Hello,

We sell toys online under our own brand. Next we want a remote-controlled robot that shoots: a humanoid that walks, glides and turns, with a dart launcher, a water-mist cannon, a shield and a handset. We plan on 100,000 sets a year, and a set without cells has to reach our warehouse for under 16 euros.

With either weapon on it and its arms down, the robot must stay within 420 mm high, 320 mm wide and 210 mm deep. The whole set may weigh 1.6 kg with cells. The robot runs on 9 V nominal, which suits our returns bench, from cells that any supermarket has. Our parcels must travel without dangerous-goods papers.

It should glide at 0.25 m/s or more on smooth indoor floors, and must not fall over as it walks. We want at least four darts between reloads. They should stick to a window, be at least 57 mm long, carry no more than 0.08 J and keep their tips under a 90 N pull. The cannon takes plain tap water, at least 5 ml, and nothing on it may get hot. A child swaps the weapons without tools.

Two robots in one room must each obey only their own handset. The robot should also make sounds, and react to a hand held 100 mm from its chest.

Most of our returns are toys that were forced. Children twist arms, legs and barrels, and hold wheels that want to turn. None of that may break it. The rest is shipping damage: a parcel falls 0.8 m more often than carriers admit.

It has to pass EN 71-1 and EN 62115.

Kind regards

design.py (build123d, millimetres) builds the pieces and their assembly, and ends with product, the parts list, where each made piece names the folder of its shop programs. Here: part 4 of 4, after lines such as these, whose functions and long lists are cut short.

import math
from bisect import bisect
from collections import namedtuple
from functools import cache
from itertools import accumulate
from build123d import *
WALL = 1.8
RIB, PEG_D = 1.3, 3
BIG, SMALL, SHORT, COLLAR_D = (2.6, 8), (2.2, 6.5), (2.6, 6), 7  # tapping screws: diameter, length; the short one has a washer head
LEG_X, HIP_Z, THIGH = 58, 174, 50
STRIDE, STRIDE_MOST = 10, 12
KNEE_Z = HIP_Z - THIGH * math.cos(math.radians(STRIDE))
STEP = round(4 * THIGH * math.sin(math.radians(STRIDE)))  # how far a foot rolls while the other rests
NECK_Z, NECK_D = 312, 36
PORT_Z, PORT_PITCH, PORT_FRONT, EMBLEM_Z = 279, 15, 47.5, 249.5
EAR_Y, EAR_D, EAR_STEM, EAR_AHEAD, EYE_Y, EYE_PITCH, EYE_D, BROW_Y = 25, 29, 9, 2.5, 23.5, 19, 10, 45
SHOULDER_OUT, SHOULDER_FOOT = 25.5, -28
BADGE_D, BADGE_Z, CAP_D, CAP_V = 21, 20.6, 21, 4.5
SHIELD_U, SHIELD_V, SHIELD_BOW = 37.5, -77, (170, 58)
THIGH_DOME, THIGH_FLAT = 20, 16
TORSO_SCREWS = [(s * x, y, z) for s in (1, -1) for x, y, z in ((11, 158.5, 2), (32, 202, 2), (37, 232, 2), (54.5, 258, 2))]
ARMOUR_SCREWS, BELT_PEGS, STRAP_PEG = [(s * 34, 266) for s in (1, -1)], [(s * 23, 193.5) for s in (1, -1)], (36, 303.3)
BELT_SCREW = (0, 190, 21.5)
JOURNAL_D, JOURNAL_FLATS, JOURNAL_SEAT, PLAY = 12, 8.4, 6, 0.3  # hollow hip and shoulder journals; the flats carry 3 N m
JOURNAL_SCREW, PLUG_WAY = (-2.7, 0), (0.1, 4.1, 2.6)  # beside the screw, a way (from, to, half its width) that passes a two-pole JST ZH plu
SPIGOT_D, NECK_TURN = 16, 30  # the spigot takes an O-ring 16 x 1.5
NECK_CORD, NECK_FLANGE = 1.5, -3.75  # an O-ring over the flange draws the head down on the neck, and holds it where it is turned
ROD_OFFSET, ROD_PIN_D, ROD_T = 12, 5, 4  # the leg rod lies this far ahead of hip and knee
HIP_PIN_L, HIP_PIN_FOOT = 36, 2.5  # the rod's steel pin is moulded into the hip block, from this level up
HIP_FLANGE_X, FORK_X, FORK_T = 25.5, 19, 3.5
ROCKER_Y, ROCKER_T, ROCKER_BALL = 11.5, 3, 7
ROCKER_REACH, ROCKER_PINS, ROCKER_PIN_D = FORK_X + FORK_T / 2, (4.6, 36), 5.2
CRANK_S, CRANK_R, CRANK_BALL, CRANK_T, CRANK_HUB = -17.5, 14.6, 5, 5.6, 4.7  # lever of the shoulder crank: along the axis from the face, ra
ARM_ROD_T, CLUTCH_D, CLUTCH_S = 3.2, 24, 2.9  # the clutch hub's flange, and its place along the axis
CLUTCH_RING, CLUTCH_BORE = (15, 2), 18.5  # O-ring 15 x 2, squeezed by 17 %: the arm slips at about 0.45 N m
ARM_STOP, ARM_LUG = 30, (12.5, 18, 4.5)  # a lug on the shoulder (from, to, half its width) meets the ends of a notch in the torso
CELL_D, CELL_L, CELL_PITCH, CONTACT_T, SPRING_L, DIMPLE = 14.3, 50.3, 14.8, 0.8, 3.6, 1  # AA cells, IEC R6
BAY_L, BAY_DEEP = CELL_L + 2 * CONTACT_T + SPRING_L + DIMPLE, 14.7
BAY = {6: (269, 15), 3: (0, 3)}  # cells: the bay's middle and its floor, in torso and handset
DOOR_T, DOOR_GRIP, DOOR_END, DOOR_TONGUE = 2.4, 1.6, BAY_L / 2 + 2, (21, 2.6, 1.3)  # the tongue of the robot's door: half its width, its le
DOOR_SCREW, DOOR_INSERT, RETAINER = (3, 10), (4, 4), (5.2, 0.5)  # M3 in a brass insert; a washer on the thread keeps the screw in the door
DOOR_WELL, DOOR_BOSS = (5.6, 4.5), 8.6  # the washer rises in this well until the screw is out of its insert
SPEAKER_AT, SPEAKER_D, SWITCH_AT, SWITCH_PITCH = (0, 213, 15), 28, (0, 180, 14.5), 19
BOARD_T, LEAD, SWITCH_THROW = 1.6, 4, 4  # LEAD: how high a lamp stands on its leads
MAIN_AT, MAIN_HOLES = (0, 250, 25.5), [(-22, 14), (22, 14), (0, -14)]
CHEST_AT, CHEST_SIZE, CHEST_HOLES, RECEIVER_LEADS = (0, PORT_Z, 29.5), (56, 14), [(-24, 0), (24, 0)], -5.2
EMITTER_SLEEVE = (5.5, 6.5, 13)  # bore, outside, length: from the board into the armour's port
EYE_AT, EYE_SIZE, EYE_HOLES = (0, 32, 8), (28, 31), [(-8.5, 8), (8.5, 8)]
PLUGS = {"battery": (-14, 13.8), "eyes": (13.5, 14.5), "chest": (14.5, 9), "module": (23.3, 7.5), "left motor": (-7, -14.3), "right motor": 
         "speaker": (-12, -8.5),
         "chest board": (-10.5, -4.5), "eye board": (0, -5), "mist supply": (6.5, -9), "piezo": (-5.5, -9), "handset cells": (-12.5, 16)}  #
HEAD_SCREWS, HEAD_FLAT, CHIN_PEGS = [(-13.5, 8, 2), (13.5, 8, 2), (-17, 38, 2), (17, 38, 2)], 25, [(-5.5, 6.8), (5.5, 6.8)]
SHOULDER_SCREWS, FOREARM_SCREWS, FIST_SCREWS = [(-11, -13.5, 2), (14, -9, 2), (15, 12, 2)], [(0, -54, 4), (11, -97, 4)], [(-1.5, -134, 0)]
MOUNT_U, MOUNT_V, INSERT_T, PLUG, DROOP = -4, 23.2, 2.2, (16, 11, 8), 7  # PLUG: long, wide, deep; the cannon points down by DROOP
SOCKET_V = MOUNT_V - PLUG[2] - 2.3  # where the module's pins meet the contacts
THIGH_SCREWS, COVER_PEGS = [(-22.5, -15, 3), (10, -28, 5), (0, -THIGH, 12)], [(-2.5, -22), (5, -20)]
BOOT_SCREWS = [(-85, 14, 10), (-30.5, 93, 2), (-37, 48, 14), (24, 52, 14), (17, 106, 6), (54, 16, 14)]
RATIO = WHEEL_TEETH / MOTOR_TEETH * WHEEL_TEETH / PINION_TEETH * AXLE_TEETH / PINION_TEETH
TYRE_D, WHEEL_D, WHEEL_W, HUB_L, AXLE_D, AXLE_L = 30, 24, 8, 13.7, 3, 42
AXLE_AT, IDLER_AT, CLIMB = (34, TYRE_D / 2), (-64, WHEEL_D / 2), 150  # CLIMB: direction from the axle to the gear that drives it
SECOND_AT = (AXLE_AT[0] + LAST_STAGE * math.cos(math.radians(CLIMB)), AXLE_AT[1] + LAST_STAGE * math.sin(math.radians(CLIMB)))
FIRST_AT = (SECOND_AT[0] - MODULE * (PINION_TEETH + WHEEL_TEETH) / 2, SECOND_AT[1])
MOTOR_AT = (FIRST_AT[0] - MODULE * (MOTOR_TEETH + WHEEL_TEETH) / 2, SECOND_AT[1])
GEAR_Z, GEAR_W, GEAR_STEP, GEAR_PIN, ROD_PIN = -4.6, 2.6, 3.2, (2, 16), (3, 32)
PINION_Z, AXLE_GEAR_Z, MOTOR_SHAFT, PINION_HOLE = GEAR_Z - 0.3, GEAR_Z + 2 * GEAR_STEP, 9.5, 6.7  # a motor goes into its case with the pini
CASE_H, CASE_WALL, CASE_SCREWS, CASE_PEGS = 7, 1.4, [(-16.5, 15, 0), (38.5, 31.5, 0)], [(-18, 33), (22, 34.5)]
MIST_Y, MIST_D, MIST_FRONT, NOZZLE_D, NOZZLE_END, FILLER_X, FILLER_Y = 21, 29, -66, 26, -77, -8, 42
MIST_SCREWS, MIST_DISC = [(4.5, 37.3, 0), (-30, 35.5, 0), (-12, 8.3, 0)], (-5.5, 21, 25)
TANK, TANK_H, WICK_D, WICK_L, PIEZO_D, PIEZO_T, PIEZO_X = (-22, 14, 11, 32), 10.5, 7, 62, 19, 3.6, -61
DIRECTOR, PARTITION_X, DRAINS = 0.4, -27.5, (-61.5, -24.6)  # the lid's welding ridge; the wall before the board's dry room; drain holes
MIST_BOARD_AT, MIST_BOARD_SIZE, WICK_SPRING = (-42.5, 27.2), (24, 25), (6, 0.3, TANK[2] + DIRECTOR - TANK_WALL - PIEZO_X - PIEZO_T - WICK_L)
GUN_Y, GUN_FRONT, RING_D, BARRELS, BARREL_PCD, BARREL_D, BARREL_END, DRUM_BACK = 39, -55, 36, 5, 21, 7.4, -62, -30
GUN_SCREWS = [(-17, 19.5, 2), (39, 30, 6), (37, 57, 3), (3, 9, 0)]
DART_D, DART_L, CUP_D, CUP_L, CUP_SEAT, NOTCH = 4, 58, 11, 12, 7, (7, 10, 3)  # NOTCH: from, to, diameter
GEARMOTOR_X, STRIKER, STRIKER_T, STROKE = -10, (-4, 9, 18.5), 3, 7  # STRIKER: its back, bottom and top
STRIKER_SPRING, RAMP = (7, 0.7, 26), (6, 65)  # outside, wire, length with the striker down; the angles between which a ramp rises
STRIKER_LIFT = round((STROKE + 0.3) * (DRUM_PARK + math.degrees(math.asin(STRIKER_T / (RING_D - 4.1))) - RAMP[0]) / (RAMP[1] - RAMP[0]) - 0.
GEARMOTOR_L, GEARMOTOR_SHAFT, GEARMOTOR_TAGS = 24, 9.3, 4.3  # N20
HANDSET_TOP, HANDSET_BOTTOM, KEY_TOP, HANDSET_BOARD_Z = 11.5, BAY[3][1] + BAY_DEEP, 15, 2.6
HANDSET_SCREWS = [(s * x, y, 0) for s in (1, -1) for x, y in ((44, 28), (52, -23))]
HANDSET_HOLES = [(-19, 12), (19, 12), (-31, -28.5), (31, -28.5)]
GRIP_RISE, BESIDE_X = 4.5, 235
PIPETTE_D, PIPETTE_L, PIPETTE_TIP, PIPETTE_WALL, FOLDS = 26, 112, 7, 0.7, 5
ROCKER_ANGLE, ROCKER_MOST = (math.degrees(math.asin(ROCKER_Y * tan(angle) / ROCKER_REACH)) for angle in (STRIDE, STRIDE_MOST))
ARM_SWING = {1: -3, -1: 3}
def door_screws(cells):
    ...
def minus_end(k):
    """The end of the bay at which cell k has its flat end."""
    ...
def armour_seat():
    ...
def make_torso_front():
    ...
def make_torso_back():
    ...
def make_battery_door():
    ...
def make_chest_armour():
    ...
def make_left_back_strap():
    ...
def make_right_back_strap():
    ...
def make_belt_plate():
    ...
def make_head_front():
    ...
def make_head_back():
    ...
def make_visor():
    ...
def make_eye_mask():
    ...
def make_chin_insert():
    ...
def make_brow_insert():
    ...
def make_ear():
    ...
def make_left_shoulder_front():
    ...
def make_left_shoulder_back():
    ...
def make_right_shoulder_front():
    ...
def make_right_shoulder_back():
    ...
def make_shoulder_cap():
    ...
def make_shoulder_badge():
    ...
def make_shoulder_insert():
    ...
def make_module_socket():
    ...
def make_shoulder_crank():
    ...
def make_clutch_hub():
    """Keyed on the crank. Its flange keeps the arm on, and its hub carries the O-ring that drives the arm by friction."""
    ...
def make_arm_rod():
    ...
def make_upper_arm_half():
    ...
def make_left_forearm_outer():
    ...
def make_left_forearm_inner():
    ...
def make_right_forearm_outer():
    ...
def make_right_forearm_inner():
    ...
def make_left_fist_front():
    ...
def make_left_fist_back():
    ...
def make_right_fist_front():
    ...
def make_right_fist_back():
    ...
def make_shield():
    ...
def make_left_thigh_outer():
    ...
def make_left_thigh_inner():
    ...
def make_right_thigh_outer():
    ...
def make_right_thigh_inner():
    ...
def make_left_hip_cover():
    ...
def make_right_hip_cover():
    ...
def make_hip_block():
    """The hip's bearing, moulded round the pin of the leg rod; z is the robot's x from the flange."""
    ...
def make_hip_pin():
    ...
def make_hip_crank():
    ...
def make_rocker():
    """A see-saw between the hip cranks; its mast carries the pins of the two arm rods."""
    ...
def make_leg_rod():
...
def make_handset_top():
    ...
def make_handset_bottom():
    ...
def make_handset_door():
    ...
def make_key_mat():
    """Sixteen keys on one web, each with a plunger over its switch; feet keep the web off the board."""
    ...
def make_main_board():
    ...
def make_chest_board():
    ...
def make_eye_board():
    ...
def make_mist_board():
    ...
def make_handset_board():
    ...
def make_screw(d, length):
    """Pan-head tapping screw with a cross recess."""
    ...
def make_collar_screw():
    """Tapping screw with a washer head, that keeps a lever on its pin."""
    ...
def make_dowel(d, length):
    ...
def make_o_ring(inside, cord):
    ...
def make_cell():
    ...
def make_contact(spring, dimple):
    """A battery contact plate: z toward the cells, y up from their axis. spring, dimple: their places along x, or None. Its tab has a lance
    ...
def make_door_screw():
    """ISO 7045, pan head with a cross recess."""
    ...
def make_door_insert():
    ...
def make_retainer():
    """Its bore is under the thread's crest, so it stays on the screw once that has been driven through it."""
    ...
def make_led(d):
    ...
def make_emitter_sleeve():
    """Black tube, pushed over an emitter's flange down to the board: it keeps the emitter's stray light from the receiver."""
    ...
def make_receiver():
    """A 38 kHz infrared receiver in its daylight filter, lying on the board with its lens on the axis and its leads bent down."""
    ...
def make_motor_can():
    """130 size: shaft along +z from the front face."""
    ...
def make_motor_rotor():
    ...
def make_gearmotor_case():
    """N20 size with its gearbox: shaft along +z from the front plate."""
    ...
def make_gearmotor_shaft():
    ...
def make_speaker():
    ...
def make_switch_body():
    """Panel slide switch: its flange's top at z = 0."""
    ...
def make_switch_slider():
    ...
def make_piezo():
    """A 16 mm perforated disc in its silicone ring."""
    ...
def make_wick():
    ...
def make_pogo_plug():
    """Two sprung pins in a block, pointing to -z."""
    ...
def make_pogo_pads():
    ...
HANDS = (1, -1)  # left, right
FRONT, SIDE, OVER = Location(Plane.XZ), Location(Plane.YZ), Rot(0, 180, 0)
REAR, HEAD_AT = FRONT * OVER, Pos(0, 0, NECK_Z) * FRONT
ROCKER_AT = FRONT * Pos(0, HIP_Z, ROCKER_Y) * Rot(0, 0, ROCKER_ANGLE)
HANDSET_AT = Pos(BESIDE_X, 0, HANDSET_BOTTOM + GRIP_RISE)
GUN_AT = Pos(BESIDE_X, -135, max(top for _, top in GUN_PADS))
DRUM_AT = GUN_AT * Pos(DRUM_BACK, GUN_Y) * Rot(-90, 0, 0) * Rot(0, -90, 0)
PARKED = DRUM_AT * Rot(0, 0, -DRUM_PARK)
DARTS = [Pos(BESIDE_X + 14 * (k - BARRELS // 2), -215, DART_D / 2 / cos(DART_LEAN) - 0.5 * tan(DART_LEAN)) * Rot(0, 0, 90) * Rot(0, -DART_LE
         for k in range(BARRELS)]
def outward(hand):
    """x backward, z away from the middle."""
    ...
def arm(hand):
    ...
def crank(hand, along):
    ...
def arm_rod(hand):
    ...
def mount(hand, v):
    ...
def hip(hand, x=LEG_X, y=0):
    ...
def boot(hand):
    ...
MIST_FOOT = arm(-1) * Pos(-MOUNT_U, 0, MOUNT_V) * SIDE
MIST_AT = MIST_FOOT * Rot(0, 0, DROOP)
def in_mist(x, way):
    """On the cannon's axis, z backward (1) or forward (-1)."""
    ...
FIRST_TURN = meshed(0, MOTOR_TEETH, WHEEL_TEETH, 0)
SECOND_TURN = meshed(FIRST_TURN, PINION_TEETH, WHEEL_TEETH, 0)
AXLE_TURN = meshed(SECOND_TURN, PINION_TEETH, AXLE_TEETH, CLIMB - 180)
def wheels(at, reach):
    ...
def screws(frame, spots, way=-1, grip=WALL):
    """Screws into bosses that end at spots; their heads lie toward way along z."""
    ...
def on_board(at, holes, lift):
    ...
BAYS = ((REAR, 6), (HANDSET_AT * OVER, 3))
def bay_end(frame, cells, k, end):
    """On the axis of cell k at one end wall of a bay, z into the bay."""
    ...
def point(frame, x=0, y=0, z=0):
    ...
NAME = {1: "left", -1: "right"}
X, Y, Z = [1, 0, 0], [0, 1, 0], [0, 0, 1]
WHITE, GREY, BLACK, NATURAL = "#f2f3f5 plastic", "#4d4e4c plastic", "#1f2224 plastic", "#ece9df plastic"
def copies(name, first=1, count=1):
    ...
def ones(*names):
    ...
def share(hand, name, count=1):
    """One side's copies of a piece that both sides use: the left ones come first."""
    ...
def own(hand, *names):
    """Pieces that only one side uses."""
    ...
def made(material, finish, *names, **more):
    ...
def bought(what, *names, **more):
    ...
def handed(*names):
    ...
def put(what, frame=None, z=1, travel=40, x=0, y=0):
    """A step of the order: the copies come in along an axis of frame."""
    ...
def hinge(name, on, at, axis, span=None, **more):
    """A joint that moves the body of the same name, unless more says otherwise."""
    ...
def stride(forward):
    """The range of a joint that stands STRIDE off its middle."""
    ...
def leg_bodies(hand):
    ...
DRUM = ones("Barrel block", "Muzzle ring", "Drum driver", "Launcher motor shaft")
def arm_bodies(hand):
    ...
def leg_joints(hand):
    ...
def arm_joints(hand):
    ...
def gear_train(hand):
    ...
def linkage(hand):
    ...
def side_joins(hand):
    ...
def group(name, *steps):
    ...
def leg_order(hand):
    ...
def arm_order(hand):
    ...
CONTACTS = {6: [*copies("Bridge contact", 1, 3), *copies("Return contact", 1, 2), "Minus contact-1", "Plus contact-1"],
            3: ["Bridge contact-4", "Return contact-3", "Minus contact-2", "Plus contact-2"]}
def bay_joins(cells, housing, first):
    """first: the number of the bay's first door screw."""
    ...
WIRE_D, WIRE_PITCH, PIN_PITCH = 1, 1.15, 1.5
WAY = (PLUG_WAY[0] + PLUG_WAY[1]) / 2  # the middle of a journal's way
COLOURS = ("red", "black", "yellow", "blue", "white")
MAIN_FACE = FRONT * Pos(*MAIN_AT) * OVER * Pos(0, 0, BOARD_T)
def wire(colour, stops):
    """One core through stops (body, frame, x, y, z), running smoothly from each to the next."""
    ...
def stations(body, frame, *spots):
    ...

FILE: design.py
def from_plug(body, face, name, k, rise=6):
    """Out of a header on a board's face; k: the core's place from the header's middle."""
    x, y = PLUGS[name]
    return stations(body, face, (x + k * PIN_PITCH, y, 0), (x + k * PIN_PITCH, y, rise))


def cores(count):
    return [(COLOURS[k], k - (count - 1) / 2) for k in range(count)]


def motor_leads(hand):
    side, leads = NAME[hand], []
    for colour, k in cores(2):
        d = k * WIRE_PITCH
        leads.append(wire(colour, [
            *from_plug("torso", MAIN_FACE, f"{side} motor", k),
            *stations("torso", FRONT, (hand * 7 - d, 229, 7), (hand * 7 - d, 212, 2), (hand * 7 - d + 1.5 * k, 188, 0)),
            *stations(f"{side} thigh", hip(hand, FORK_X) * Rot(0, 0, 90 - 90 * hand), (-3, hand * WAY, d + 1), *((x, hand * WAY, d) for x in (5, 20, 31))),
            *stations(f"{side} thigh", hip(hand) * SIDE, (WAY + 1 + d, -4, hand * (d - 1)), (0, -20, 5 + d)),
            *stations(f"{side} boot", boot(hand), (-6.7, KNEE_Z + 9, 4 + d), (-6.7, KNEE_Z - 6, 4 + d), (-5 + d, 85, -6), (MOTOR_AT[0] + 4 * d, 48, -28)),
            *stations(f"{side} boot", boot(hand) * Pos(*MOTOR_AT, -CASE_H - 25), (9 * k, 14, -3.4), (9 * k, 8, -3), (9 * k, 6.5, 0))]))
    return leads


def tag(frame, cells, plus):
    """The tip of a bay's solder tag."""
    return bay_end(frame, cells, (cells - 1) * plus, 2 * (cells % 2) - 1 if plus else -1) * Pos(0, -CELL_D / 2 - WALL - 2.5, 0.45)


def torso_leads():
    """Those of the back shell have a loop, so that it can lie 70 open while they are plugged in. The cells feed the switch's middle tag, its common."""
    switch, chest, eyes = REAR * Pos(*SWITCH_AT) * Pos(0, 0, -5.5), FRONT * Pos(*CHEST_AT) * Rot(180, 0, 0), HEAD_AT * Pos(*EYE_AT) * Rot(180, 0, 0)
    (cx, cy), (ex, ey) = PLUGS["chest board"], PLUGS["eye board"]
    leads = [wire("red", [*stations("torso", tag(REAR, 6, True), (0, 0, 0), (0, -3, 0)), *stations("torso", FRONT, (-26, 238, -4), (-16, 214, -5), (-6, 188, -3)),
                          *stations("torso", switch, (0, 0.5, -3.5), (0, 0, 0))]),
             wire("red", [*stations("torso", switch, (-3, 0, 0), (-3, 0.5, -3.5)), *stations("torso", FRONT, (2, 190, -3), (0, 225, -1), (-9, 250, 1), (-6, 277, 0),
                                                                                           (5, 281, 1), (12, 271, 7)),
                          *from_plug("torso", MAIN_FACE, "battery", -2 / 3, 9)[::-1]]),
             wire("black", [*stations("torso", tag(REAR, 6, False), (0, 0, 0), (0, -3, 0)), *stations("torso", FRONT, (32, 252, -4), (29, 280, -4), (21, 290, -2), (15, 277, 5)),
                            *from_plug("torso", MAIN_FACE, "battery", 2 / 3, 9)[::-1]])]
    leads += [wire(colour, [*from_plug("torso", MAIN_FACE, "speaker", k), *stations("torso", FRONT, (13 - 2 * k, 245, 7), (15 - 2 * k, 260, -3),
                                                                                  (7, 272 - 2 * k, -6), (-2 + 2 * k, 260, -7), (2 - 2 * k, 238, -6)),
                            *stations("torso", REAR * Pos(*SPEAKER_AT), (6 * k - 6, 9, -8), (6 * k - 6, 7.5, -2.4))]) for colour, k in cores(2)]
    leads += [wire(colour, [*from_plug("torso", MAIN_FACE, "chest", k), *stations("torso", FRONT, (-11 - k * PIN_PITCH, 267, 14)),
                            *stations("torso", chest, (cx - k * PIN_PITCH, -cy, 10), (cx - k * PIN_PITCH, -cy, 0))]) for colour, k in cores(5)]
    leads += [wire(colour, [*from_plug("torso", MAIN_FACE, "eyes", k, 4),
                            *stations("torso", FRONT, (-19 - k * WIRE_PITCH, 270, 14), (-8 - k * WIRE_PITCH, 288, 3), (-k * WIRE_PITCH, NECK_Z - 12, 0)),
                            *stations("head", HEAD_AT, (-k * WIRE_PITCH, 8, -1), (-k * WIRE_PITCH, 21, -5)),
                            *stations("head", eyes, (ex - k * PIN_PITCH, -ey, 6), (ex - k * PIN_PITCH, -ey, 0))]) for colour, k in cores(3)]
    return leads


def module_leads():
    journal_at, pads, board = crank(-1, CRANK_S), mount(-1, SOCKET_V), MIST_AT * Pos(*MIST_BOARD_AT) * Rot(90, 0, 0)
    plug = lambda frame: frame * Pos(0, SOCKET_V - MOUNT_V + 5.2)
    under = lambda name, k: stations("right arm", board, (PLUGS[name][0] - k * PIN_PITCH, -PLUGS[name][1], 0), (PLUGS[name][0] - k * PIN_PITCH, -PLUGS[name][1], 5.5))
    leads = []
    for colour, k in cores(2):
        d = k * WIRE_PITCH
        leads += [wire(colour, [*from_plug("torso", MAIN_FACE, "module", k), *stations("torso", FRONT, (-24 - d, 264, 7 - 3 * k)),
                                *stations("right crank", journal_at, *((WAY, d, z) for z in (-5, 8, 18, 29))),
                                *stations("right arm", pads, (-8, -5 * k, -5), (-4, -5 * k, -4))]),
                  wire(colour, [*stations("right arm", plug(MIST_FOOT), (5 * k, 0, 0), (5 * k, 4, 0)),
                                *stations("right arm", MIST_AT, (-4, 9, 4.5 + d), (-12, 12.6, 5.5 + d), (-21, 12.6, 6.5 + d), (-24, 17, 7.5 + d),
                                          (PARTITION_X + RIB, MIST_Y + d, 8.2), (PARTITION_X - 3, MIST_Y + d - 1, 8.4)), *under("mist supply", k)[::-1]]),
                  wire(colour, [*under("piezo", k), *stations("right arm", MIST_AT, (-53, 20 + d, 11.3), *((PIEZO_X + x, MIST_Y + d, PIEZO_D / 2 + z)
                                                                                            for x, z in ((4, 2.3), (0.3, 2.2), (-0.8, 0.3), (0, -1.5))))]),
                  wire(colour, [*stations("right boot", plug(GUN_AT), (5 * k, 0, 0), (5 * k, 3, 0)),
                                *stations("right boot", GUN_AT, (-3.5, 8, d), (-2, 17, d), *((GEARMOTOR_X + GEARMOTOR_L + x, GUN_Y + y, d * z)
                                          for x, y, z in ((0, -14, 1), (7 + 2 * k, 2 * k * GEARMOTOR_TAGS - 4, 1), (2, 2 * k * GEARMOTOR_TAGS, 0))))])]
    return leads


def handset_leads():
    """Soldered to the tags while the bottom shell lies apart; a loop lets it lie open while they are plugged in."""
    (x, y), top, bay = PLUGS["handset cells"], HANDSET_BOARD_Z + BOARD_T, HANDSET_AT * OVER
    loop = lambda k: stations("right boot", HANDSET_AT, (-8, 38 - 2 * k, 1), (12, 39 - 2 * k, 2), (17 - 2 * k, 35, 4), (8, 31 + 2 * k, 6),
                              (x + k * PIN_PITCH + 3, 28 + 2 * k, 6), (x + k * PIN_PITCH, 22, top + 1.8), (x + k * PIN_PITCH, y, top + 0.5))
    return [wire("red", [*stations("right boot", tag(bay, 3, True), (0, 0, 0)), *loop(0.5)]),
            wire("black", [*stations("right boot", tag(bay, 3, False), (0, 0, 0)), *stations("right boot", HANDSET_AT, (8, -18, 0.5), (-10, 14, 0.5), (-19, 28, 0.5)),
                           *loop(-0.5)])]


if __name__ == "__main__":
    big, small, cell, wheel, tyre, axle = make_screw(*BIG), make_screw(*SMALL), make_cell(), make_wheel(), make_tyre(), make_axle()
    ear, cap, badge, upper_arm = make_ear(), make_shoulder_cap(), make_shoulder_badge(), make_upper_arm_half()
    shoulder_crank, clutch_hub, clutch_ring, rod_of_arm = make_shoulder_crank(), make_clutch_hub(), make_o_ring(*CLUTCH_RING), make_arm_rod()
    hip_block, hip_crank, leg_rod, gearcase, lid = make_hip_block(), make_hip_crank(), make_leg_rod(), make_gearcase(), make_gearcase_lid()
    can, rotor, pinion, cluster, axle_gear = make_motor_can(), make_motor_rotor(), make_motor_pinion(), make_cluster_gear(), make_axle_gear()
    gear_pin, rod_pin, hip_pin, idler_axle = make_dowel(*GEAR_PIN), make_dowel(*ROD_PIN), make_hip_pin(), make_idler_axle()
    bridge, minus, plus = make_contact(CELL_PITCH / 2, -CELL_PITCH / 2), make_contact(0, None), make_contact(None, 0)
    return_bridge, door_screw, door_insert, retainer = make_contact(-CELL_PITCH / 2, CELL_PITCH / 2), make_door_screw(), make_door_insert(), make_retainer()
    collar_screw, lamp, pogo, dart, cup = make_collar_screw(), make_led(5), make_pogo_plug(), make_dart_shaft(), make_dart_cup()
    assembly = Compound(children=[
        FRONT * make_torso_front(),  # Torso front-1
        FRONT * make_torso_back(),  # Torso back-1
        FRONT * make_chest_armour(),  # Chest armour-1
        FRONT * make_belt_plate(),  # Belt plate-1
        FRONT * make_left_back_strap(),  # Left back strap-1
        FRONT * make_right_back_strap(),  # Right back strap-1
        REAR * Pos(0, 0, BAY[6][1] + BAY_DEEP) * make_battery_door(),  # Battery door-1
        FRONT * Pos(*MAIN_AT) * OVER * make_main_board(),  # Main board-1
        FRONT * Pos(*CHEST_AT) * make_chest_board(),  # Chest board-1
        *[FRONT * Pos(hand * PORT_PITCH, PORT_Z, CHEST_AT[2] + BOARD_T + LEAD) * lamp for hand in HANDS],  # Infrared emitter
        *[FRONT * Pos(hand * PORT_PITCH, PORT_Z, CHEST_AT[2] + BOARD_T) * make_emitter_sleeve() for hand in HANDS],  # Emitter sleeve
        FRONT * Pos(0, PORT_Z, CHEST_AT[2] + BOARD_T) * make_receiver(),  # Gesture sensor-1
        REAR * Pos(*SPEAKER_AT) * make_speaker(),  # Speaker-1
        REAR * Pos(*SWITCH_AT) * make_switch_body(),  # Power switch-1
        REAR * Pos(*SWITCH_AT) * Pos(SWITCH_THROW / 2, 0) * make_switch_slider(),  # Switch slider-1
        ROCKER_AT * make_rocker(),  # Rocker-1
        *[arm_rod(hand) * rod_of_arm for hand in HANDS],  # Arm rod
        *[place * big for place in screws(FRONT, TORSO_SCREWS)],  # Torso screw
        *[place * big for place in screws(FRONT, [*((x, y, armour_seat()) for x, y in ARMOUR_SCREWS), BELT_SCREW])],  # Armour screw
        ROCKER_AT * Pos(0, 0, -ROCKER_T / 2 - 0.2) * OVER * collar_screw,  # Rocker screw-1
        *[ROCKER_AT * Pos(hand * ROCKER_PINS[0], ROCKER_PINS[1], ROCKER_T / 2 + ARM_ROD_T + 0.4) * collar_screw for hand in HANDS],  # Rod screw
        *[place * small for place in screws(FRONT, on_board(MAIN_AT, MAIN_HOLES, 0) + on_board(CHEST_AT, CHEST_HOLES, BOARD_T), grip=BOARD_T)],  # Board screw
        *[place * small for place in screws(REAR, [(hand * SWITCH_PITCH / 2, *SWITCH_AT[1:]) for hand in HANDS], grip=0.5)],  # Switch screw

        *[bay_end(frame, cells, k, minus_end(k)) * Pos(0, 0, CONTACT_T + SPRING_L) * cell for frame, cells in BAYS for k in range(cells)],  # Cell
        *[bay_end(frame, cells, k + 0.5, 1) * bridge for frame, cells in BAYS for k in range(0, cells - 1, 2)],  # Bridge contact
        *[bay_end(frame, cells, k + 0.5, -1) * return_bridge for frame, cells in BAYS for k in range(1, cells - 1, 2)],  # Return contact
        *[bay_end(frame, cells, 0, -1) * minus for frame, cells in BAYS],  # Minus contact
        *[bay_end(frame, cells, cells - 1, 2 * (cells % 2) - 1) * plus for frame, cells in BAYS],  # Plus contact
        *[frame * Pos(x, y, z + DOOR_GRIP) * door_screw for frame, cells in BAYS for x, y, z in door_screws(cells)],  # Door screw
        *[frame * Pos(x, y, z - DOOR_WELL[1]) * door_insert for frame, cells in BAYS for x, y, z in door_screws(cells)],  # Door insert
        *[frame * Pos(x, y, z - DOOR_WELL[1]) * retainer for frame, cells in BAYS for x, y, z in door_screws(cells)],  # Retaining washer

        HEAD_AT * make_head_front(),  # Head front-1
        HEAD_AT * make_head_back(),  # Head back-1
        Pos(0, 0, NECK_Z + NECK_FLANGE + 0.4 * NECK_CORD) * make_o_ring(SPIGOT_D, NECK_CORD),  # Neck ring-1
        HEAD_AT * make_visor(),  # Visor-1
        HEAD_AT * make_eye_mask(),  # Eye mask-1
        HEAD_AT * make_chin_insert(),  # Chin insert-1
        HEAD_AT * make_brow_insert(),  # Brow insert-1
        *[Pos(hand * HEAD_FLAT, -EAR_AHEAD, NECK_Z + EAR_Y) * outward(hand) * ear for hand in HANDS],  # Ear
        HEAD_AT * Pos(*EYE_AT) * make_eye_board(),  # Eye board-1
        *[HEAD_AT * Pos(hand * EYE_PITCH / 2, EYE_Y, EYE_AT[2] + BOARD_T + LEAD) * lamp for hand in HANDS],  # Eye LED
        HEAD_AT * Pos(0, BROW_Y, EYE_AT[2] + BOARD_T + LEAD) * make_led(3),  # Brow LED-1
        *[place * big for place in screws(HEAD_AT, HEAD_SCREWS)],  # Head screw
        *[place * small for place in screws(HEAD_AT, on_board(EYE_AT, EYE_HOLES, BOARD_T), grip=BOARD_T)],  # Eye board screw

        arm(1) * FRONT * make_left_shoulder_front(),  # Left shoulder front-1
        arm(1) * FRONT * make_left_shoulder_back(),  # Left shoulder back-1
        arm(-1) * FRONT * make_right_shoulder_front(),  # Right shoulder front-1
        arm(-1) * FRONT * make_right_shoulder_back(),  # Right shoulder back-1
        *[arm(hand) * Pos(hand * SHOULDER_OUT, 0, CAP_V) * outward(hand) * cap for hand in HANDS],  # Shoulder cap
        *[arm(hand) * FRONT * Pos(0, 0, BADGE_Z) * badge for hand in HANDS],  # Shoulder badge
        mount(1, MOUNT_V - INSERT_T) * make_shoulder_insert(),  # Shoulder insert-1
        mount(-1, MOUNT_V - INSERT_T) * make_module_socket(),  # Module socket-1
        mount(-1, SOCKET_V) * Rot(0, 0, 90) * make_pogo_pads(),  # Socket contacts-1
        *[crank(hand, CRANK_S) * shoulder_crank for hand in HANDS],  # Shoulder crank
        *[crank(hand, CLUTCH_S) * clutch_hub for hand in HANDS],  # Clutch hub
        *[crank(hand, CLUTCH_S + 4.15) * clutch_ring for hand in HANDS],  # Clutch ring
        *[crank(hand, CLUTCH_S + JOURNAL_SEAT + WALL) * Pos(*JOURNAL_SCREW) * big for hand in HANDS],  # Clutch screw
        *[arm(hand) * face * upper_arm for hand in HANDS for face in (FRONT, REAR)],  # Upper arm half
        arm(1) * SIDE * make_left_forearm_outer(),  # Left forearm outer-1
        arm(1) * SIDE * make_left_forearm_inner(),  # Left forearm inner-1
        arm(-1) * SIDE * make_right_forearm_outer(),  # Right forearm outer-1
        arm(-1) * SIDE * make_right_forearm_inner(),  # Right forearm inner-1
        arm(1) * FRONT * make_left_fist_front(),  # Left fist front-1
        arm(1) * FRONT * make_left_fist_back(),  # Left fist back-1
        arm(-1) * FRONT * make_right_fist_front(),  # Right fist front-1
        arm(-1) * FRONT * make_right_fist_back(),  # Right fist back-1

        arm(1) * SIDE * Pos(0, SHIELD_V) * make_shield(),  # Shield-1
        *[place * big for hand in HANDS for place in screws(arm(hand) * FRONT, [(hand * x, y, z) for x, y, z in SHOULDER_SCREWS])],  # Shoulder screw
        *[place * big for hand in HANDS for place in screws(arm(hand) * SIDE, FOREARM_SCREWS, -hand)],  # Forearm screw
        *[place * small for hand in HANDS for place in screws(arm(hand) * FRONT, [(hand * x, y, z) for x, y, z in FIST_SCREWS])],  # Fist screw

        *[Pos(hand * HIP_FLANGE_X, 0, HIP_Z) * outward(hand) * hip_block for hand in HANDS],  # Hip block
        *[Pos(hand * (HIP_FLANGE_X + HIP_PIN_FOOT), -ROD_OFFSET, HIP_Z) * outward(hand) * hip_pin for hand in HANDS],  # Hip pin
        *[hip(hand, FORK_X) * outward(hand) * hip_crank for hand in HANDS],  # Hip crank
        *[hip(hand, LEG_X - THIGH_FLAT + JOURNAL_SEAT + WALL) * outward(hand) * Pos(*JOURNAL_SCREW) * big for hand in HANDS],  # Hip screw
        hip(1) * SIDE * make_left_thigh_outer(),  # Left thigh outer-1
        hip(1) * SIDE * make_left_thigh_inner(),  # Left thigh inner-1
        hip(-1) * SIDE * make_right_thigh_outer(),  # Right thigh outer-1
        hip(-1) * SIDE * make_right_thigh_inner(),  # Right thigh inner-1
        hip(1) * SIDE * make_left_hip_cover(),  # Left hip cover-1
        hip(-1) * SIDE * make_right_hip_cover(),  # Right hip cover-1
        *[place * big for hand in HANDS for place in screws(hip(hand) * SIDE, THIGH_SCREWS, -hand)],  # Thigh screw
        *[hip(hand, y=-ROD_OFFSET) * SIDE * Pos(0, -THIGH, -ROD_T / 2) * leg_rod for hand in HANDS],  # Leg rod
        *[boot(hand) * Pos(-ROD_OFFSET, KNEE_Z, -ROD_PIN[1] / 2) * rod_pin for hand in HANDS],  # Rod pin
        boot(1) * make_left_boot_outer(),  # Left boot outer-1
        boot(1) * make_left_boot_inner(),  # Left boot inner-1
        boot(-1) * make_right_boot_outer(),  # Right boot outer-1
        boot(-1) * make_right_boot_inner(),  # Right boot inner-1
        boot(1) * make_left_instep_outer(),  # Left instep outer-1
        boot(1) * make_left_instep_inner(),  # Left instep inner-1
        boot(-1) * make_right_instep_outer(),  # Right instep outer-1
        boot(-1) * make_right_instep_inner(),  # Right instep inner-1
        boot(1) * make_left_ankle_disc(),  # Left ankle disc-1
        boot(-1) * make_right_ankle_disc(),  # Right ankle disc-1
        *[place * big for hand in HANDS for place in screws(boot(hand), BOOT_SCREWS, -hand)],  # Boot screw

        *[boot(hand) * gearcase for hand in HANDS],  # Gearcase
        *[boot(hand) * lid for hand in HANDS],  # Gearcase lid
        *[place * small for hand in HANDS for place in screws(boot(hand), CASE_SCREWS, 1)],  # Gearcase screw
        *[boot(hand) * Pos(*MOTOR_AT, -CASE_H) * can for hand in HANDS],  # Foot motor
        *[boot(hand) * Pos(*MOTOR_AT, -CASE_H) * rotor for hand in HANDS],  # Foot motor rotor
        *[boot(hand) * Pos(*MOTOR_AT, PINION_Z) * pinion for hand in HANDS],  # Motor pinion
        *[boot(hand) * Pos(*at, -GEAR_PIN[1] / 2) * gear_pin for hand in HANDS for at in (FIRST_AT, SECOND_AT)],  # Gear pin
        *[boot(hand) * Pos(*at, z) * Rot(0, 0, turn) * cluster for hand in HANDS for at, z, turn in ((FIRST_AT, GEAR_Z, FIRST_TURN), (SECOND_AT, GEAR_Z + GEAR_STEP, SECOND_TURN))],  # Cluster gear
        *[boot(hand) * Pos(*AXLE_AT, AXLE_GEAR_Z) * Rot(0, 0, AXLE_TURN) * axle_gear for hand in HANDS],  # Axle gear
        *[boot(hand) * Pos(*AXLE_AT) * axle for hand in HANDS],  # Axle
        *[boot(hand) * Pos(*IDLER_AT) * idler_axle for hand in HANDS],  # Idler axle
        *[place * wheel for place in wheels(AXLE_AT, AXLE_L / 2) + wheels(IDLER_AT, HUB_L + PLAY)],  # Wheel
        *[place * tyre for place in wheels(AXLE_AT, AXLE_L / 2)],  # Tyre

        MIST_AT * make_mist_shell_inner(),  # Mist shell inner-1
        MIST_AT * make_mist_shell_outer(),  # Mist shell outer-1
        in_mist(MIST_FRONT, -1) * make_mist_nozzle(),  # Mist nozzle-1
        MIST_AT * make_tank(),  # Tank-1
        in_mist(TANK[2] + DIRECTOR, -1) * make_tank_lid(),  # Tank lid-1
        MIST_AT * Pos(FILLER_X, FILLER_Y) * Rot(-90, 0, 0) * make_filler_plug(),  # Filler plug-1
        in_mist(PIEZO_X + PIEZO_T, -1) * make_piezo(),  # Piezo disc-1
        in_mist(PIEZO_X + PIEZO_T, 1) * make_wick(),  # Wick-1
        in_mist(PIEZO_X + PIEZO_T + WICK_L, 1) * make_wick_spring(),  # Wick spring-1
        MIST_AT * Pos(*MIST_BOARD_AT) * Rot(-90, 0, 0) * make_mist_board(),  # Mist board-1
        *[frame * Rot(-90, 0, 0) * Pos(0, 0, SOCKET_V - MOUNT_V) * pogo for frame in (MIST_FOOT, GUN_AT)],  # Module contacts
        *[place * big for place in screws(MIST_AT, MIST_SCREWS)],  # Mist screw

        GUN_AT * make_launcher_shell_inner(),  # Launcher shell inner-1
        GUN_AT * make_launcher_shell_outer(),  # Launcher shell outer-1
        PARKED * make_barrel_block(),  # Barrel block-1
        PARKED * make_drum_driver(),  # Drum driver-1
        PARKED * make_muzzle_ring(),  # Muzzle ring-1
        DRUM_AT * Pos(0, 0, DRUM_BACK - GEARMOTOR_X) * make_gearmotor_case(),  # Launcher motor-1
        PARKED * Pos(0, 0, DRUM_BACK - GEARMOTOR_X) * make_gearmotor_shaft(),  # Launcher motor shaft-1
        GUN_AT * Pos(STRIKER_LIFT, GUN_Y) * make_striker(),  # Striker-1
        GUN_AT * Pos(STRIKER[0] + STRIKER_LIFT, GUN_Y + (STRIKER[1] + STRIKER[2]) / 2) * Rot(0, 90, 0) * make_striker_spring(),  # Striker spring-1
        *[place * big for place in screws(GUN_AT, GUN_SCREWS)],  # Launcher screw
        *[place * dart for place in DARTS],  # Dart shaft
        *[place * Pos(DART_L - CUP_SEAT, 0) * Rot(0, 90, 0) * cup for place in DARTS],  # Dart cup
        Pos(BESIDE_X - PIPETTE_L / 2, -245, PIPETTE_D / 2) * Rot(0, 90, 0) * make_pipette(),  # Pipette-1

        HANDSET_AT * make_handset_top(),  # Handset top-1
        HANDSET_AT * make_handset_bottom(),  # Handset bottom-1
        HANDSET_AT * OVER * Pos(0, 0, HANDSET_BOTTOM) * make_handset_door(),  # Handset door-1
        HANDSET_AT * make_key_mat(),  # Key mat-1
        HANDSET_AT * Pos(0, 0, HANDSET_BOARD_Z) * make_handset_board(),  # Handset board-1
        *[place * small for place in screws(HANDSET_AT, on_board((0, 0, HANDSET_BOARD_Z), HANDSET_HOLES, BOARD_T), grip=BOARD_T)],  # Handset board screw
        *[place * big for place in screws(HANDSET_AT, HANDSET_SCREWS)],  # Handset screw
    ])

    product = {
        "name": "Remote-controlled toy robot with mist cannon and dart launcher",
        "yearly": 100000,
        "pieces": {
            **made("ABS", WHITE, "Torso front", "Torso back", "Battery door", "Head front", "Head back", "Handset top", "Handset bottom", "Handset door",
                   *handed("shoulder front", "shoulder back", "forearm outer", "forearm inner", "thigh outer", "thigh inner", "boot outer", "boot inner")),
            **made("ABS", GREY, "Chest armour", "Belt plate", "Chin insert", "Brow insert", "Ear", "Shoulder cap", "Shoulder badge", "Shoulder insert", "Module socket",
                   "Upper arm half", "Shield",
                   "Mist shell inner", "Mist shell outer", "Mist nozzle", "Launcher shell inner", "Launcher shell outer",
                   *handed("back strap", "fist front", "fist back", "hip cover", "ankle disc")),
            **made("ABS", BLACK, "Barrel block", "Eye mask", *handed("instep outer", "instep inner")),
            **made("ABS", NATURAL, "Tank", "Tank lid"),
            **made("acetal (POM)", NATURAL, "Gearcase", "Gearcase lid"),
            **made("PC", "#4a4446 clear", "Visor"),
            **made("acetal (POM)", WHITE, "Hip block", "Hip crank", "Rocker", "Leg rod", "Arm rod", "Shoulder crank", "Clutch hub", "Motor pinion", "Cluster gear",
                   "Axle gear", "Wheel", "Muzzle ring", "Drum driver"),
            **made("PA6", NATURAL, "Striker"),
            **made("TPE", "black rubber", "Tyre"),
            **made("TPE", "#ff7a12 plastic", "Dart cup"),
            **made("PP", "#e9e8ee plastic", "Dart shaft"),
            **made("LDPE", "#dddde0 plastic", "Pipette"),
            **made("silicone", "#efe4c8 rubber", "Filler plug"),
            **made("silicone", "#1b93e6 rubber", "Key mat"),
            **made("cold-heading steel C10C", "nickel", "Axle", "Idler axle", "Hip pin"),
            **made("stainless steel 304", "stainless steel", "Wick spring"),
            **made("spring steel", "steel", "Striker spring"),
            **made("FR4", "green", "Main board", "Chest board", "Mist board", "Handset board"),
            **made("FR4", "black", "Eye board"),
            **bought("TAPPING {}x{}".format(*BIG), "Torso screw", "Armour screw", "Head screw", "Clutch screw", "Hip screw", "Shoulder screw",
                     "Forearm screw", "Thigh screw", "Boot screw", "Mist screw", "Launcher screw", "Handset screw"),
            **bought("TAPPING {}x{}".format(*SMALL), "Board screw", "Switch screw", "Eye board screw", "Fist screw", "Gearcase screw", "Handset board screw"),
            **bought("washer-head tapping screw {} x {}".format(*SHORT), "Rocker screw", "Rod screw", finish="zinc steel", material="steel", grams=0.6,
                     threads=[{"male": True, "d": SHORT[0], "pitch": -0.9, "from": [0, 0, 0], "to": [0, 0, -SHORT[1]]}]),
            **bought("ISO7045 M{}x{}".format(*DOOR_SCREW), "Door screw"),
            **bought(f"INSERT M{DOOR_SCREW[0]}x{DOOR_INSERT[1]}", "Door insert"),
            **bought("screw retaining washer M3", "Retaining washer", finish=NATURAL, material="PA6", grams=0.01),
            **bought("ISO2338 {}x{}".format(*GEAR_PIN), "Gear pin"),
            **bought("ISO2338 {}x{}".format(*ROD_PIN), "Rod pin"),
            **bought(f"ORING {SPIGOT_D}x{NECK_CORD}", "Neck ring"),
            **bought("ORING {}x{}".format(*CLUTCH_RING), "Clutch ring"),
            **bought("CELL AA", "Cell"),
            **bought("LED 5", "Eye LED", finish="red"),
            **bought("LED 3", "Brow LED", finish="red"),
            **bought("infrared emitter 5 mm 940 nm", "Infrared emitter", finish="#20202a plastic", material="epoxy", grams=0.3),
            **bought("black silicone sleeving {} x {}, {} long".format(*EMITTER_SLEEVE), "Emitter sleeve", finish="black rubber", material="silicone", grams=0.14),
            **bought("infrared receiver 38 kHz 940 nm, TSOP38438", "Gesture sensor", finish="black plastic", material="epoxy", grams=0.3),
            **bought("AA battery contact, spring and dimple", "Bridge contact", finish="nickel", material="steel", grams=1.1),
            **bought("AA battery contact, dimple and spring", "Return contact", finish="nickel", material="steel", grams=1.1),
            **bought("AA battery contact, spring with solder tag", "Minus contact", finish="nickel", material="steel", grams=0.7),
            **bought("AA battery contact, dimple with solder tag", "Plus contact", finish="nickel", material="steel", grams=0.5),
            **bought("brushed DC motor 130 size, 9 V 2 W, 8000 rpm", "Foot motor", finish="zinc steel", material="steel", grams=12),
            **bought("brushed DC motor 130 size, 9 V 2 W, 8000 rpm", "Foot motor rotor", finish="steel", material="steel", grams=5),
            **bought("gear motor N20 with gearbox 298:1, 9 V 0.8 W", "Launcher motor", finish="zinc steel", material="steel", grams=9),
            **bought("gear motor N20 with gearbox 298:1, 9 V 0.8 W", "Launcher motor shaft", finish="steel", material="steel", grams=1),
            **bought("slide switch, panel mount, 2 A", "Power switch", finish="zinc steel", material="steel", grams=1.5),
            **bought("slide switch, panel mount, 2 A", "Switch slider", finish="black plastic", material="PA6", grams=0.2),
            **bought("loudspeaker 28 mm 32 ohm 0.5 W", "Speaker", finish="black plastic", material="steel", grams=6),
            **bought("ultrasonic piezo disc 16 mm 110 kHz 1.5 W in its silicone ring", "Piezo disc", finish="#c9ccd0 rubber", material="silicone", grams=1.5),
            **bought("cotton wick 7 mm", "Wick", finish="white felt", material="felt", grams=0.6),
            **bought("sprung pin connector, 2 poles, 2 A", "Module contacts", finish="black plastic", material="PA6", grams=0.8),
            **bought("contact pad connector, 2 poles, 2 A", "Socket contacts", finish="black plastic", material="PA6", grams=0.9)},
        "bodies": {
            **leg_bodies(-1), **leg_bodies(1), **arm_bodies(1), **arm_bodies(-1),
            "torso": [*ones("Torso front", "Torso back", "Chest armour", "Belt plate", "Left back strap", "Right back strap", "Battery door", "Main board", "Chest board",
                            "Gesture sensor", "Speaker", "Power switch", "Rocker screw"), *CONTACTS[6],
                      *copies("Door screw", 1, 2), *copies("Door insert", 1, 2), *copies("Retaining washer", 1, 2), *copies("Hip pin", 1, 2), *copies("Infrared emitter", 1, 2),
                      *copies("Emitter sleeve", 1, 2), *copies("Torso screw", 1, len(TORSO_SCREWS)), *copies("Armour screw", 1, 3), *copies("Board screw", 1, 5),
                      *copies("Switch screw", 1, 2), *copies("Cell", 1, 6), *copies("Hip block", 1, 2)],
            "head": [*ones("Head front", "Head back", "Neck ring", "Visor", "Eye mask", "Chin insert", "Brow insert", "Eye board", "Brow LED"), *copies("Ear", 1, 2),
                     *copies("Eye LED", 1, 2), *copies("Head screw", 1, 4), *copies("Eye board screw", 1, 2)],
            "rocker": ["Rocker-1", *copies("Rod screw", 1, 2)], "switch": ["Switch slider-1"], "drum": DRUM, "striker": ["Striker-1"]},
        "beside": ["Pipette-1", *copies("Dart shaft", 1, BARRELS), *copies("Dart cup", 1, BARRELS)],
        # The tank's weld is ultrasonic. Shield, mist cannon and filler plug pull off by hand, and the keys give on their web; none has a joint
        "joins": [
            *side_joins(1), *side_joins(-1), *bay_joins(6, "Torso back-1", 1), *bay_joins(3, "Handset bottom-1", 3),
            *([*both, "glue"] for both in (ones("Visor", "Head front"), ones("Eye mask", "Head front"), ones("Chin insert", "Head front"),
                                           ones("Brow insert", "Head front"), ones("Speaker", "Torso back"), ones("Mist nozzle", "Mist shell inner"),
                                           ones("Socket contacts", "Right shoulder front"), ones("Module contacts", "Mist shell inner"),
                                           ["Module contacts-2", "Launcher shell inner-1"])),
            *([*both, "press"] for both in (ones("Muzzle ring", "Barrel block"), ones("Drum driver", "Launcher motor shaft"), ones("Filler plug", "Tank"))),
            *([*both, "overmould"] for both in zip(copies("Dart cup", 1, BARRELS), copies("Dart shaft", 1, BARRELS))),
            [*ones("Brow LED", "Eye board"), "solder"], [*ones("Gesture sensor", "Chest board"), "solder"], [*ones("Tank", "Tank lid"), "weld"],
            [*ones("Shield", "Left forearm outer"), "snap"],
            [*ones("Mist shell inner", "Module socket"), "snap"], [*ones("Mist shell outer", "Module socket"), "snap"]],
        "joints": [
            hinge("right knee", "right boot", point(boot(-1), 0, KNEE_Z), X, stride(-1), moves="right thigh"),
            hinge("right hip", "right thigh", point(hip(-1)), X, stride(1), moves="torso"),
            hinge("left hip", "torso", point(hip(1)), X, stride(1), moves="left thigh"),
            hinge("left knee", "left thigh", point(boot(1), 0, KNEE_Z), X, stride(-1), moves="left boot"),
            *leg_joints(-1), *leg_joints(1),
            hinge("rocker", "torso", point(ROCKER_AT), Y, [ROCKER_ANGLE - ROCKER_MOST, ROCKER_ANGLE + ROCKER_MOST]),
            *arm_joints(1), *arm_joints(-1),
            hinge("neck", "torso", [0, 0, NECK_Z], Z, [-NECK_TURN, NECK_TURN], moves="head", holds_by=ones("Neck ring", "Torso front")),
            {"name": "switch", "type": "slide", "on": "torso", "moves": "switch", "at": point(REAR, *SWITCH_AT), "axis": X, "range": [0, SWITCH_THROW],
             "holds_by": ones("Power switch", "Switch slider")},
            hinge("drum", "right boot", point(DRUM_AT), X),
            {"name": "striker", "type": "slide", "on": "right boot", "moves": "striker", "at": point(GUN_AT, STRIKER[0], GUN_Y + STRIKER[1]), "axis": X,
             "range": [-STRIKER_LIFT, STROKE - STRIKER_LIFT]}],
        "stops": [*({"joint": f"{NAME[hand]} clutch", "at": ARM_SWING[hand] + way * ARM_STOP, "between": own(hand, f"shoulder {half}") + ones(f"Torso {half}")}
                    for hand in HANDS for way, half in ((1, "front"), (-1, "back"))),
                  *({"joint": "neck", "at": at, "between": ones("Head front", "Torso front")} for at in (-NECK_TURN, NECK_TURN)),
                  *({"joint": "right hip", "at": at, "between": ["Right thigh inner-1", "Hip pin-2"]} for at in stride(1))],
        "loops": [*linkage(-1), *linkage(1)],
        "couples": [*gear_train(1), *gear_train(-1),
                    {"follows": "rocker", "drive": "right hip", "ratio": ROCKER_ANGLE / STRIDE, "between": ["Rocker-1", "Hip crank-2"]},
                    {"follows": "left hip", "drive": "rocker", "ratio": STRIDE / ROCKER_ANGLE, "between": ["Hip crank-1", "Rocker-1"]}],
        "followers": [{"joint": "striker", "between": ones("Striker", "Muzzle ring"), "toward": -1}],
        "springs": [{"copy": "Striker spring-1", "from": ["striker", point(GUN_AT, STRIKER[0] + STRIKER_LIFT, GUN_Y + (STRIKER[1] + STRIKER[2]) / 2)],
                     "to": ["right boot", point(GUN_AT, STRIKER[0] + STRIKER_SPRING[2], GUN_Y + (STRIKER[1] + STRIKER[2]) / 2)]}],
        "rolls": {"along": [0, -1, 0], "wheels": [[f"{NAME[hand]} {name}", copy] for hand in HANDS
                                                  for name, copy in (("wheels", share(hand, "Tyre", 2)[0]), ("idlers", f"Wheel-{6 - hand}"))]},
        "drives": [*({"joint": f"{NAME[hand]} wheels", "by": share(hand, "Foot motor") + share(hand, "Foot motor rotor"), "rated": 0.03, "peak": 0.12,
                      "speed": round(8000 * 6 / RATIO)} for hand in HANDS),
                   {"joint": "drum", "by": ones("Launcher motor", "Launcher motor shaft"), "rated": 0.12, "peak": 0.3, "speed": 140}],
        "tools": [{"on": "Module socket-1", "at": point(MIST_FOOT), "payload_kg": 0.1}],  # the heavier module, loaded; the fists are closed and carry nothing
        # Supply: 9 V from six AA cells through the slide switch and a 1.5 A resettable fuse; 3.3 V, 0.15 A from the main board's regulator.
        # 9 V: each foot motor (0.25 A, limited to 0.6) on a bridge of the DRV8847 and its own resettable fuse, which trips on a stall, through the hollow hip;
        # the shoulder module (0.2 A) on a high-side MOSFET, through the hollow right shoulder. The launcher is fed when it is plugged on in the cannon's place.
        # 5 V, from a regulator of its own: the speaker's amplifier. 3.3 V: controller, radio and sound memory; eyes through the neck; gesture sensor in the chest.
        # The handset has 4.5 V from three AA cells, through a 0.2 A resettable fuse and a reverse diode.
        # The slide switch cuts everything. The controllers' programs, which must stop the motors when the handset's signal is lost, are left out
        # Each limb is built with its lead, whose plug passes the hollow journal; the head's halves close round theirs.
        "cables": [*motor_leads(1), *motor_leads(-1), *torso_leads(), *module_leads(), *handset_leads()],
        "order": [
            *leg_order(1), *leg_order(-1), *arm_order(1), *arm_order(-1),
            group("eyes", put(["Eye board-1"]), put([*copies("Eye LED", 1, 2), "Brow LED-1"], FRONT)),
            group("head", put(["Head front-1"]), put(["Eye mask-1"], REAR), put(["@eyes"], REAR), put(copies("Eye board screw", 1, 2), REAR), put(["Head back-1"], REAR),
                  put(copies("Head screw", 1, 4), REAR),
                  put(ones("Visor", "Chin insert", "Brow insert"), FRONT), put(["Ear-1"], SIDE), put(["Ear-2"], SIDE, -1),
                  {"put": ["Neck ring-1"], "in_place": "opened"}),  # the O-ring stays closed, and is stretched over the flange
            group("sensors", put(["Chest board-1"]), put([*copies("Infrared emitter", 1, 2), "Gesture sensor-1"], FRONT), put(copies("Emitter sleeve", 1, 2), FRONT)),
            group("rocker", put(["Rocker-1"]), put(copies("Arm rod", 1, 2), FRONT), put(copies("Rod screw", 1, 2), FRONT)),
            group("back", put(["Torso back-1"]), put(["Speaker-1"], FRONT), put(ones("Power switch", "Switch slider"), FRONT), put(copies("Switch screw", 1, 2), FRONT),
                  put(ones("Left back strap", "Right back strap"), REAR), put(CONTACTS[6], REAR), put(copies("Door insert", 1, 2), REAR)),
            group("tank", put(["Tank-1"]), put(["Tank lid-1"], in_mist(0, 1)), put(["Wick spring-1"], in_mist(0, -1), travel=80),
                  put(["Wick-1"], in_mist(0, -1), travel=80), put(["Piezo disc-1"], in_mist(0, -1))),
            group("mist cannon", put(["Mist shell inner-1"]), put(ones("Mist board", "Module contacts"), MIST_AT, -1), put(["@tank"], MIST_AT, -1),
                  put(["Mist nozzle-1"], in_mist(0, -1)), put(["Mist shell outer-1"], MIST_AT, -1), put(copies("Mist screw", 1, len(MIST_SCREWS)), MIST_AT, -1),
                  put(["Filler plug-1"], MIST_AT, 0, y=1)),
            group("drum drive", put(ones("Launcher motor", "Launcher motor shaft")), put(["Drum driver-1"], DRUM_AT)),
            group("drum", put(["Barrel block-1"]), put(["Muzzle ring-1"], DRUM_AT), put(["@drum drive"], DRUM_AT, -1)),
            group("launcher", put(["Launcher shell inner-1"]), put(["@drum"], GUN_AT, -1, 60), {"put": ["Striker-1"], "path": [[STROKE + 1 - STRIKER_LIFT, 0, 0], [0, 0, -40]]},
                  put(["Striker spring-1", "Module contacts-2"], GUN_AT, -1), put(["Launcher shell outer-1"], GUN_AT, -1),
                  put(copies("Launcher screw", 1, len(GUN_SCREWS)), GUN_AT, -1)),
            *(group(f"dart {k}", put(copies("Dart shaft", k)), put(copies("Dart cup", k), place, 0, x=1)) for k, place in enumerate(DARTS, 1)),
            group("handset bay", put(["Handset bottom-1"]), put(CONTACTS[3], OVER), put(copies("Door insert", 3, 2), OVER)),
            group("handset", put(["Handset top-1"]), put(["Key mat-1"], OVER), put(["Handset board-1"], OVER), put(copies("Handset board screw", 1, 4), OVER),
                  put(["@handset bay"], OVER), put(copies("Handset screw", 1, 4), OVER),
                  put(copies("Cell", 7, 3), OVER), put(copies("Retaining washer", 3, 2), OVER), put(["Handset door-1"], OVER), put(copies("Door screw", 3, 2), OVER)),
            put(["Torso front-1"]), put(ones("Chest armour", "Belt plate"), FRONT), put(copies("Armour screw", 1, 3), REAR), put(["@sensors"], REAR),
            put(["Main board-1"], REAR), put(copies("Board screw", 1, 5), REAR),
            put(["@rocker"], REAR), put(["Rocker screw-1"], REAR), put(["@left leg"], REAR, travel=160), put(["@right leg"], REAR, travel=160),
            put(["@left arm"], REAR, travel=100), put(["@right arm"], REAR, travel=100),
            put(["@head"], REAR, travel=80), put(["@back"], REAR, travel=90), put(copies("Torso screw", 1, len(TORSO_SCREWS)), REAR), put(copies("Cell", 1, 6), REAR),
            put(copies("Retaining washer", 1, 2), REAR), {"put": ["Battery door-1"], "path": [[0, 0, -DOOR_TONGUE[1] - 0.2], [0, 40, 0]]}, put(copies("Door screw", 1, 2), REAR),
            put(["Shield-1"], arm(1) * SIDE), put(["@mist cannon"], arm(-1)),
            *(put([f"@{name}"], Pos()) for name in ("launcher", "handset", *(f"dart {k + 1}" for k in range(BARRELS)))), put(["Pipette-1"], Pos())],
        "show": [{"light": True, "seconds": 0.4},
                 *({"move": {"right hip": 2 * STRIDE * (1 - k % 2), "roll": STEP * (k // 2 + 1), "neck": NECK_TURN * (1, 1, -1, -1)[k]}, "seconds": 0.7}
                   for k in range(4)),
                 {"move": {"roll": -STEP, "neck": 0}, "seconds": 1.2}, {"move": {"drum": 360}, "seconds": 2.5, "steady": True}],
        "spec": {"size": [None, None, 370], "grams": 1200, "volts": 9},
    }
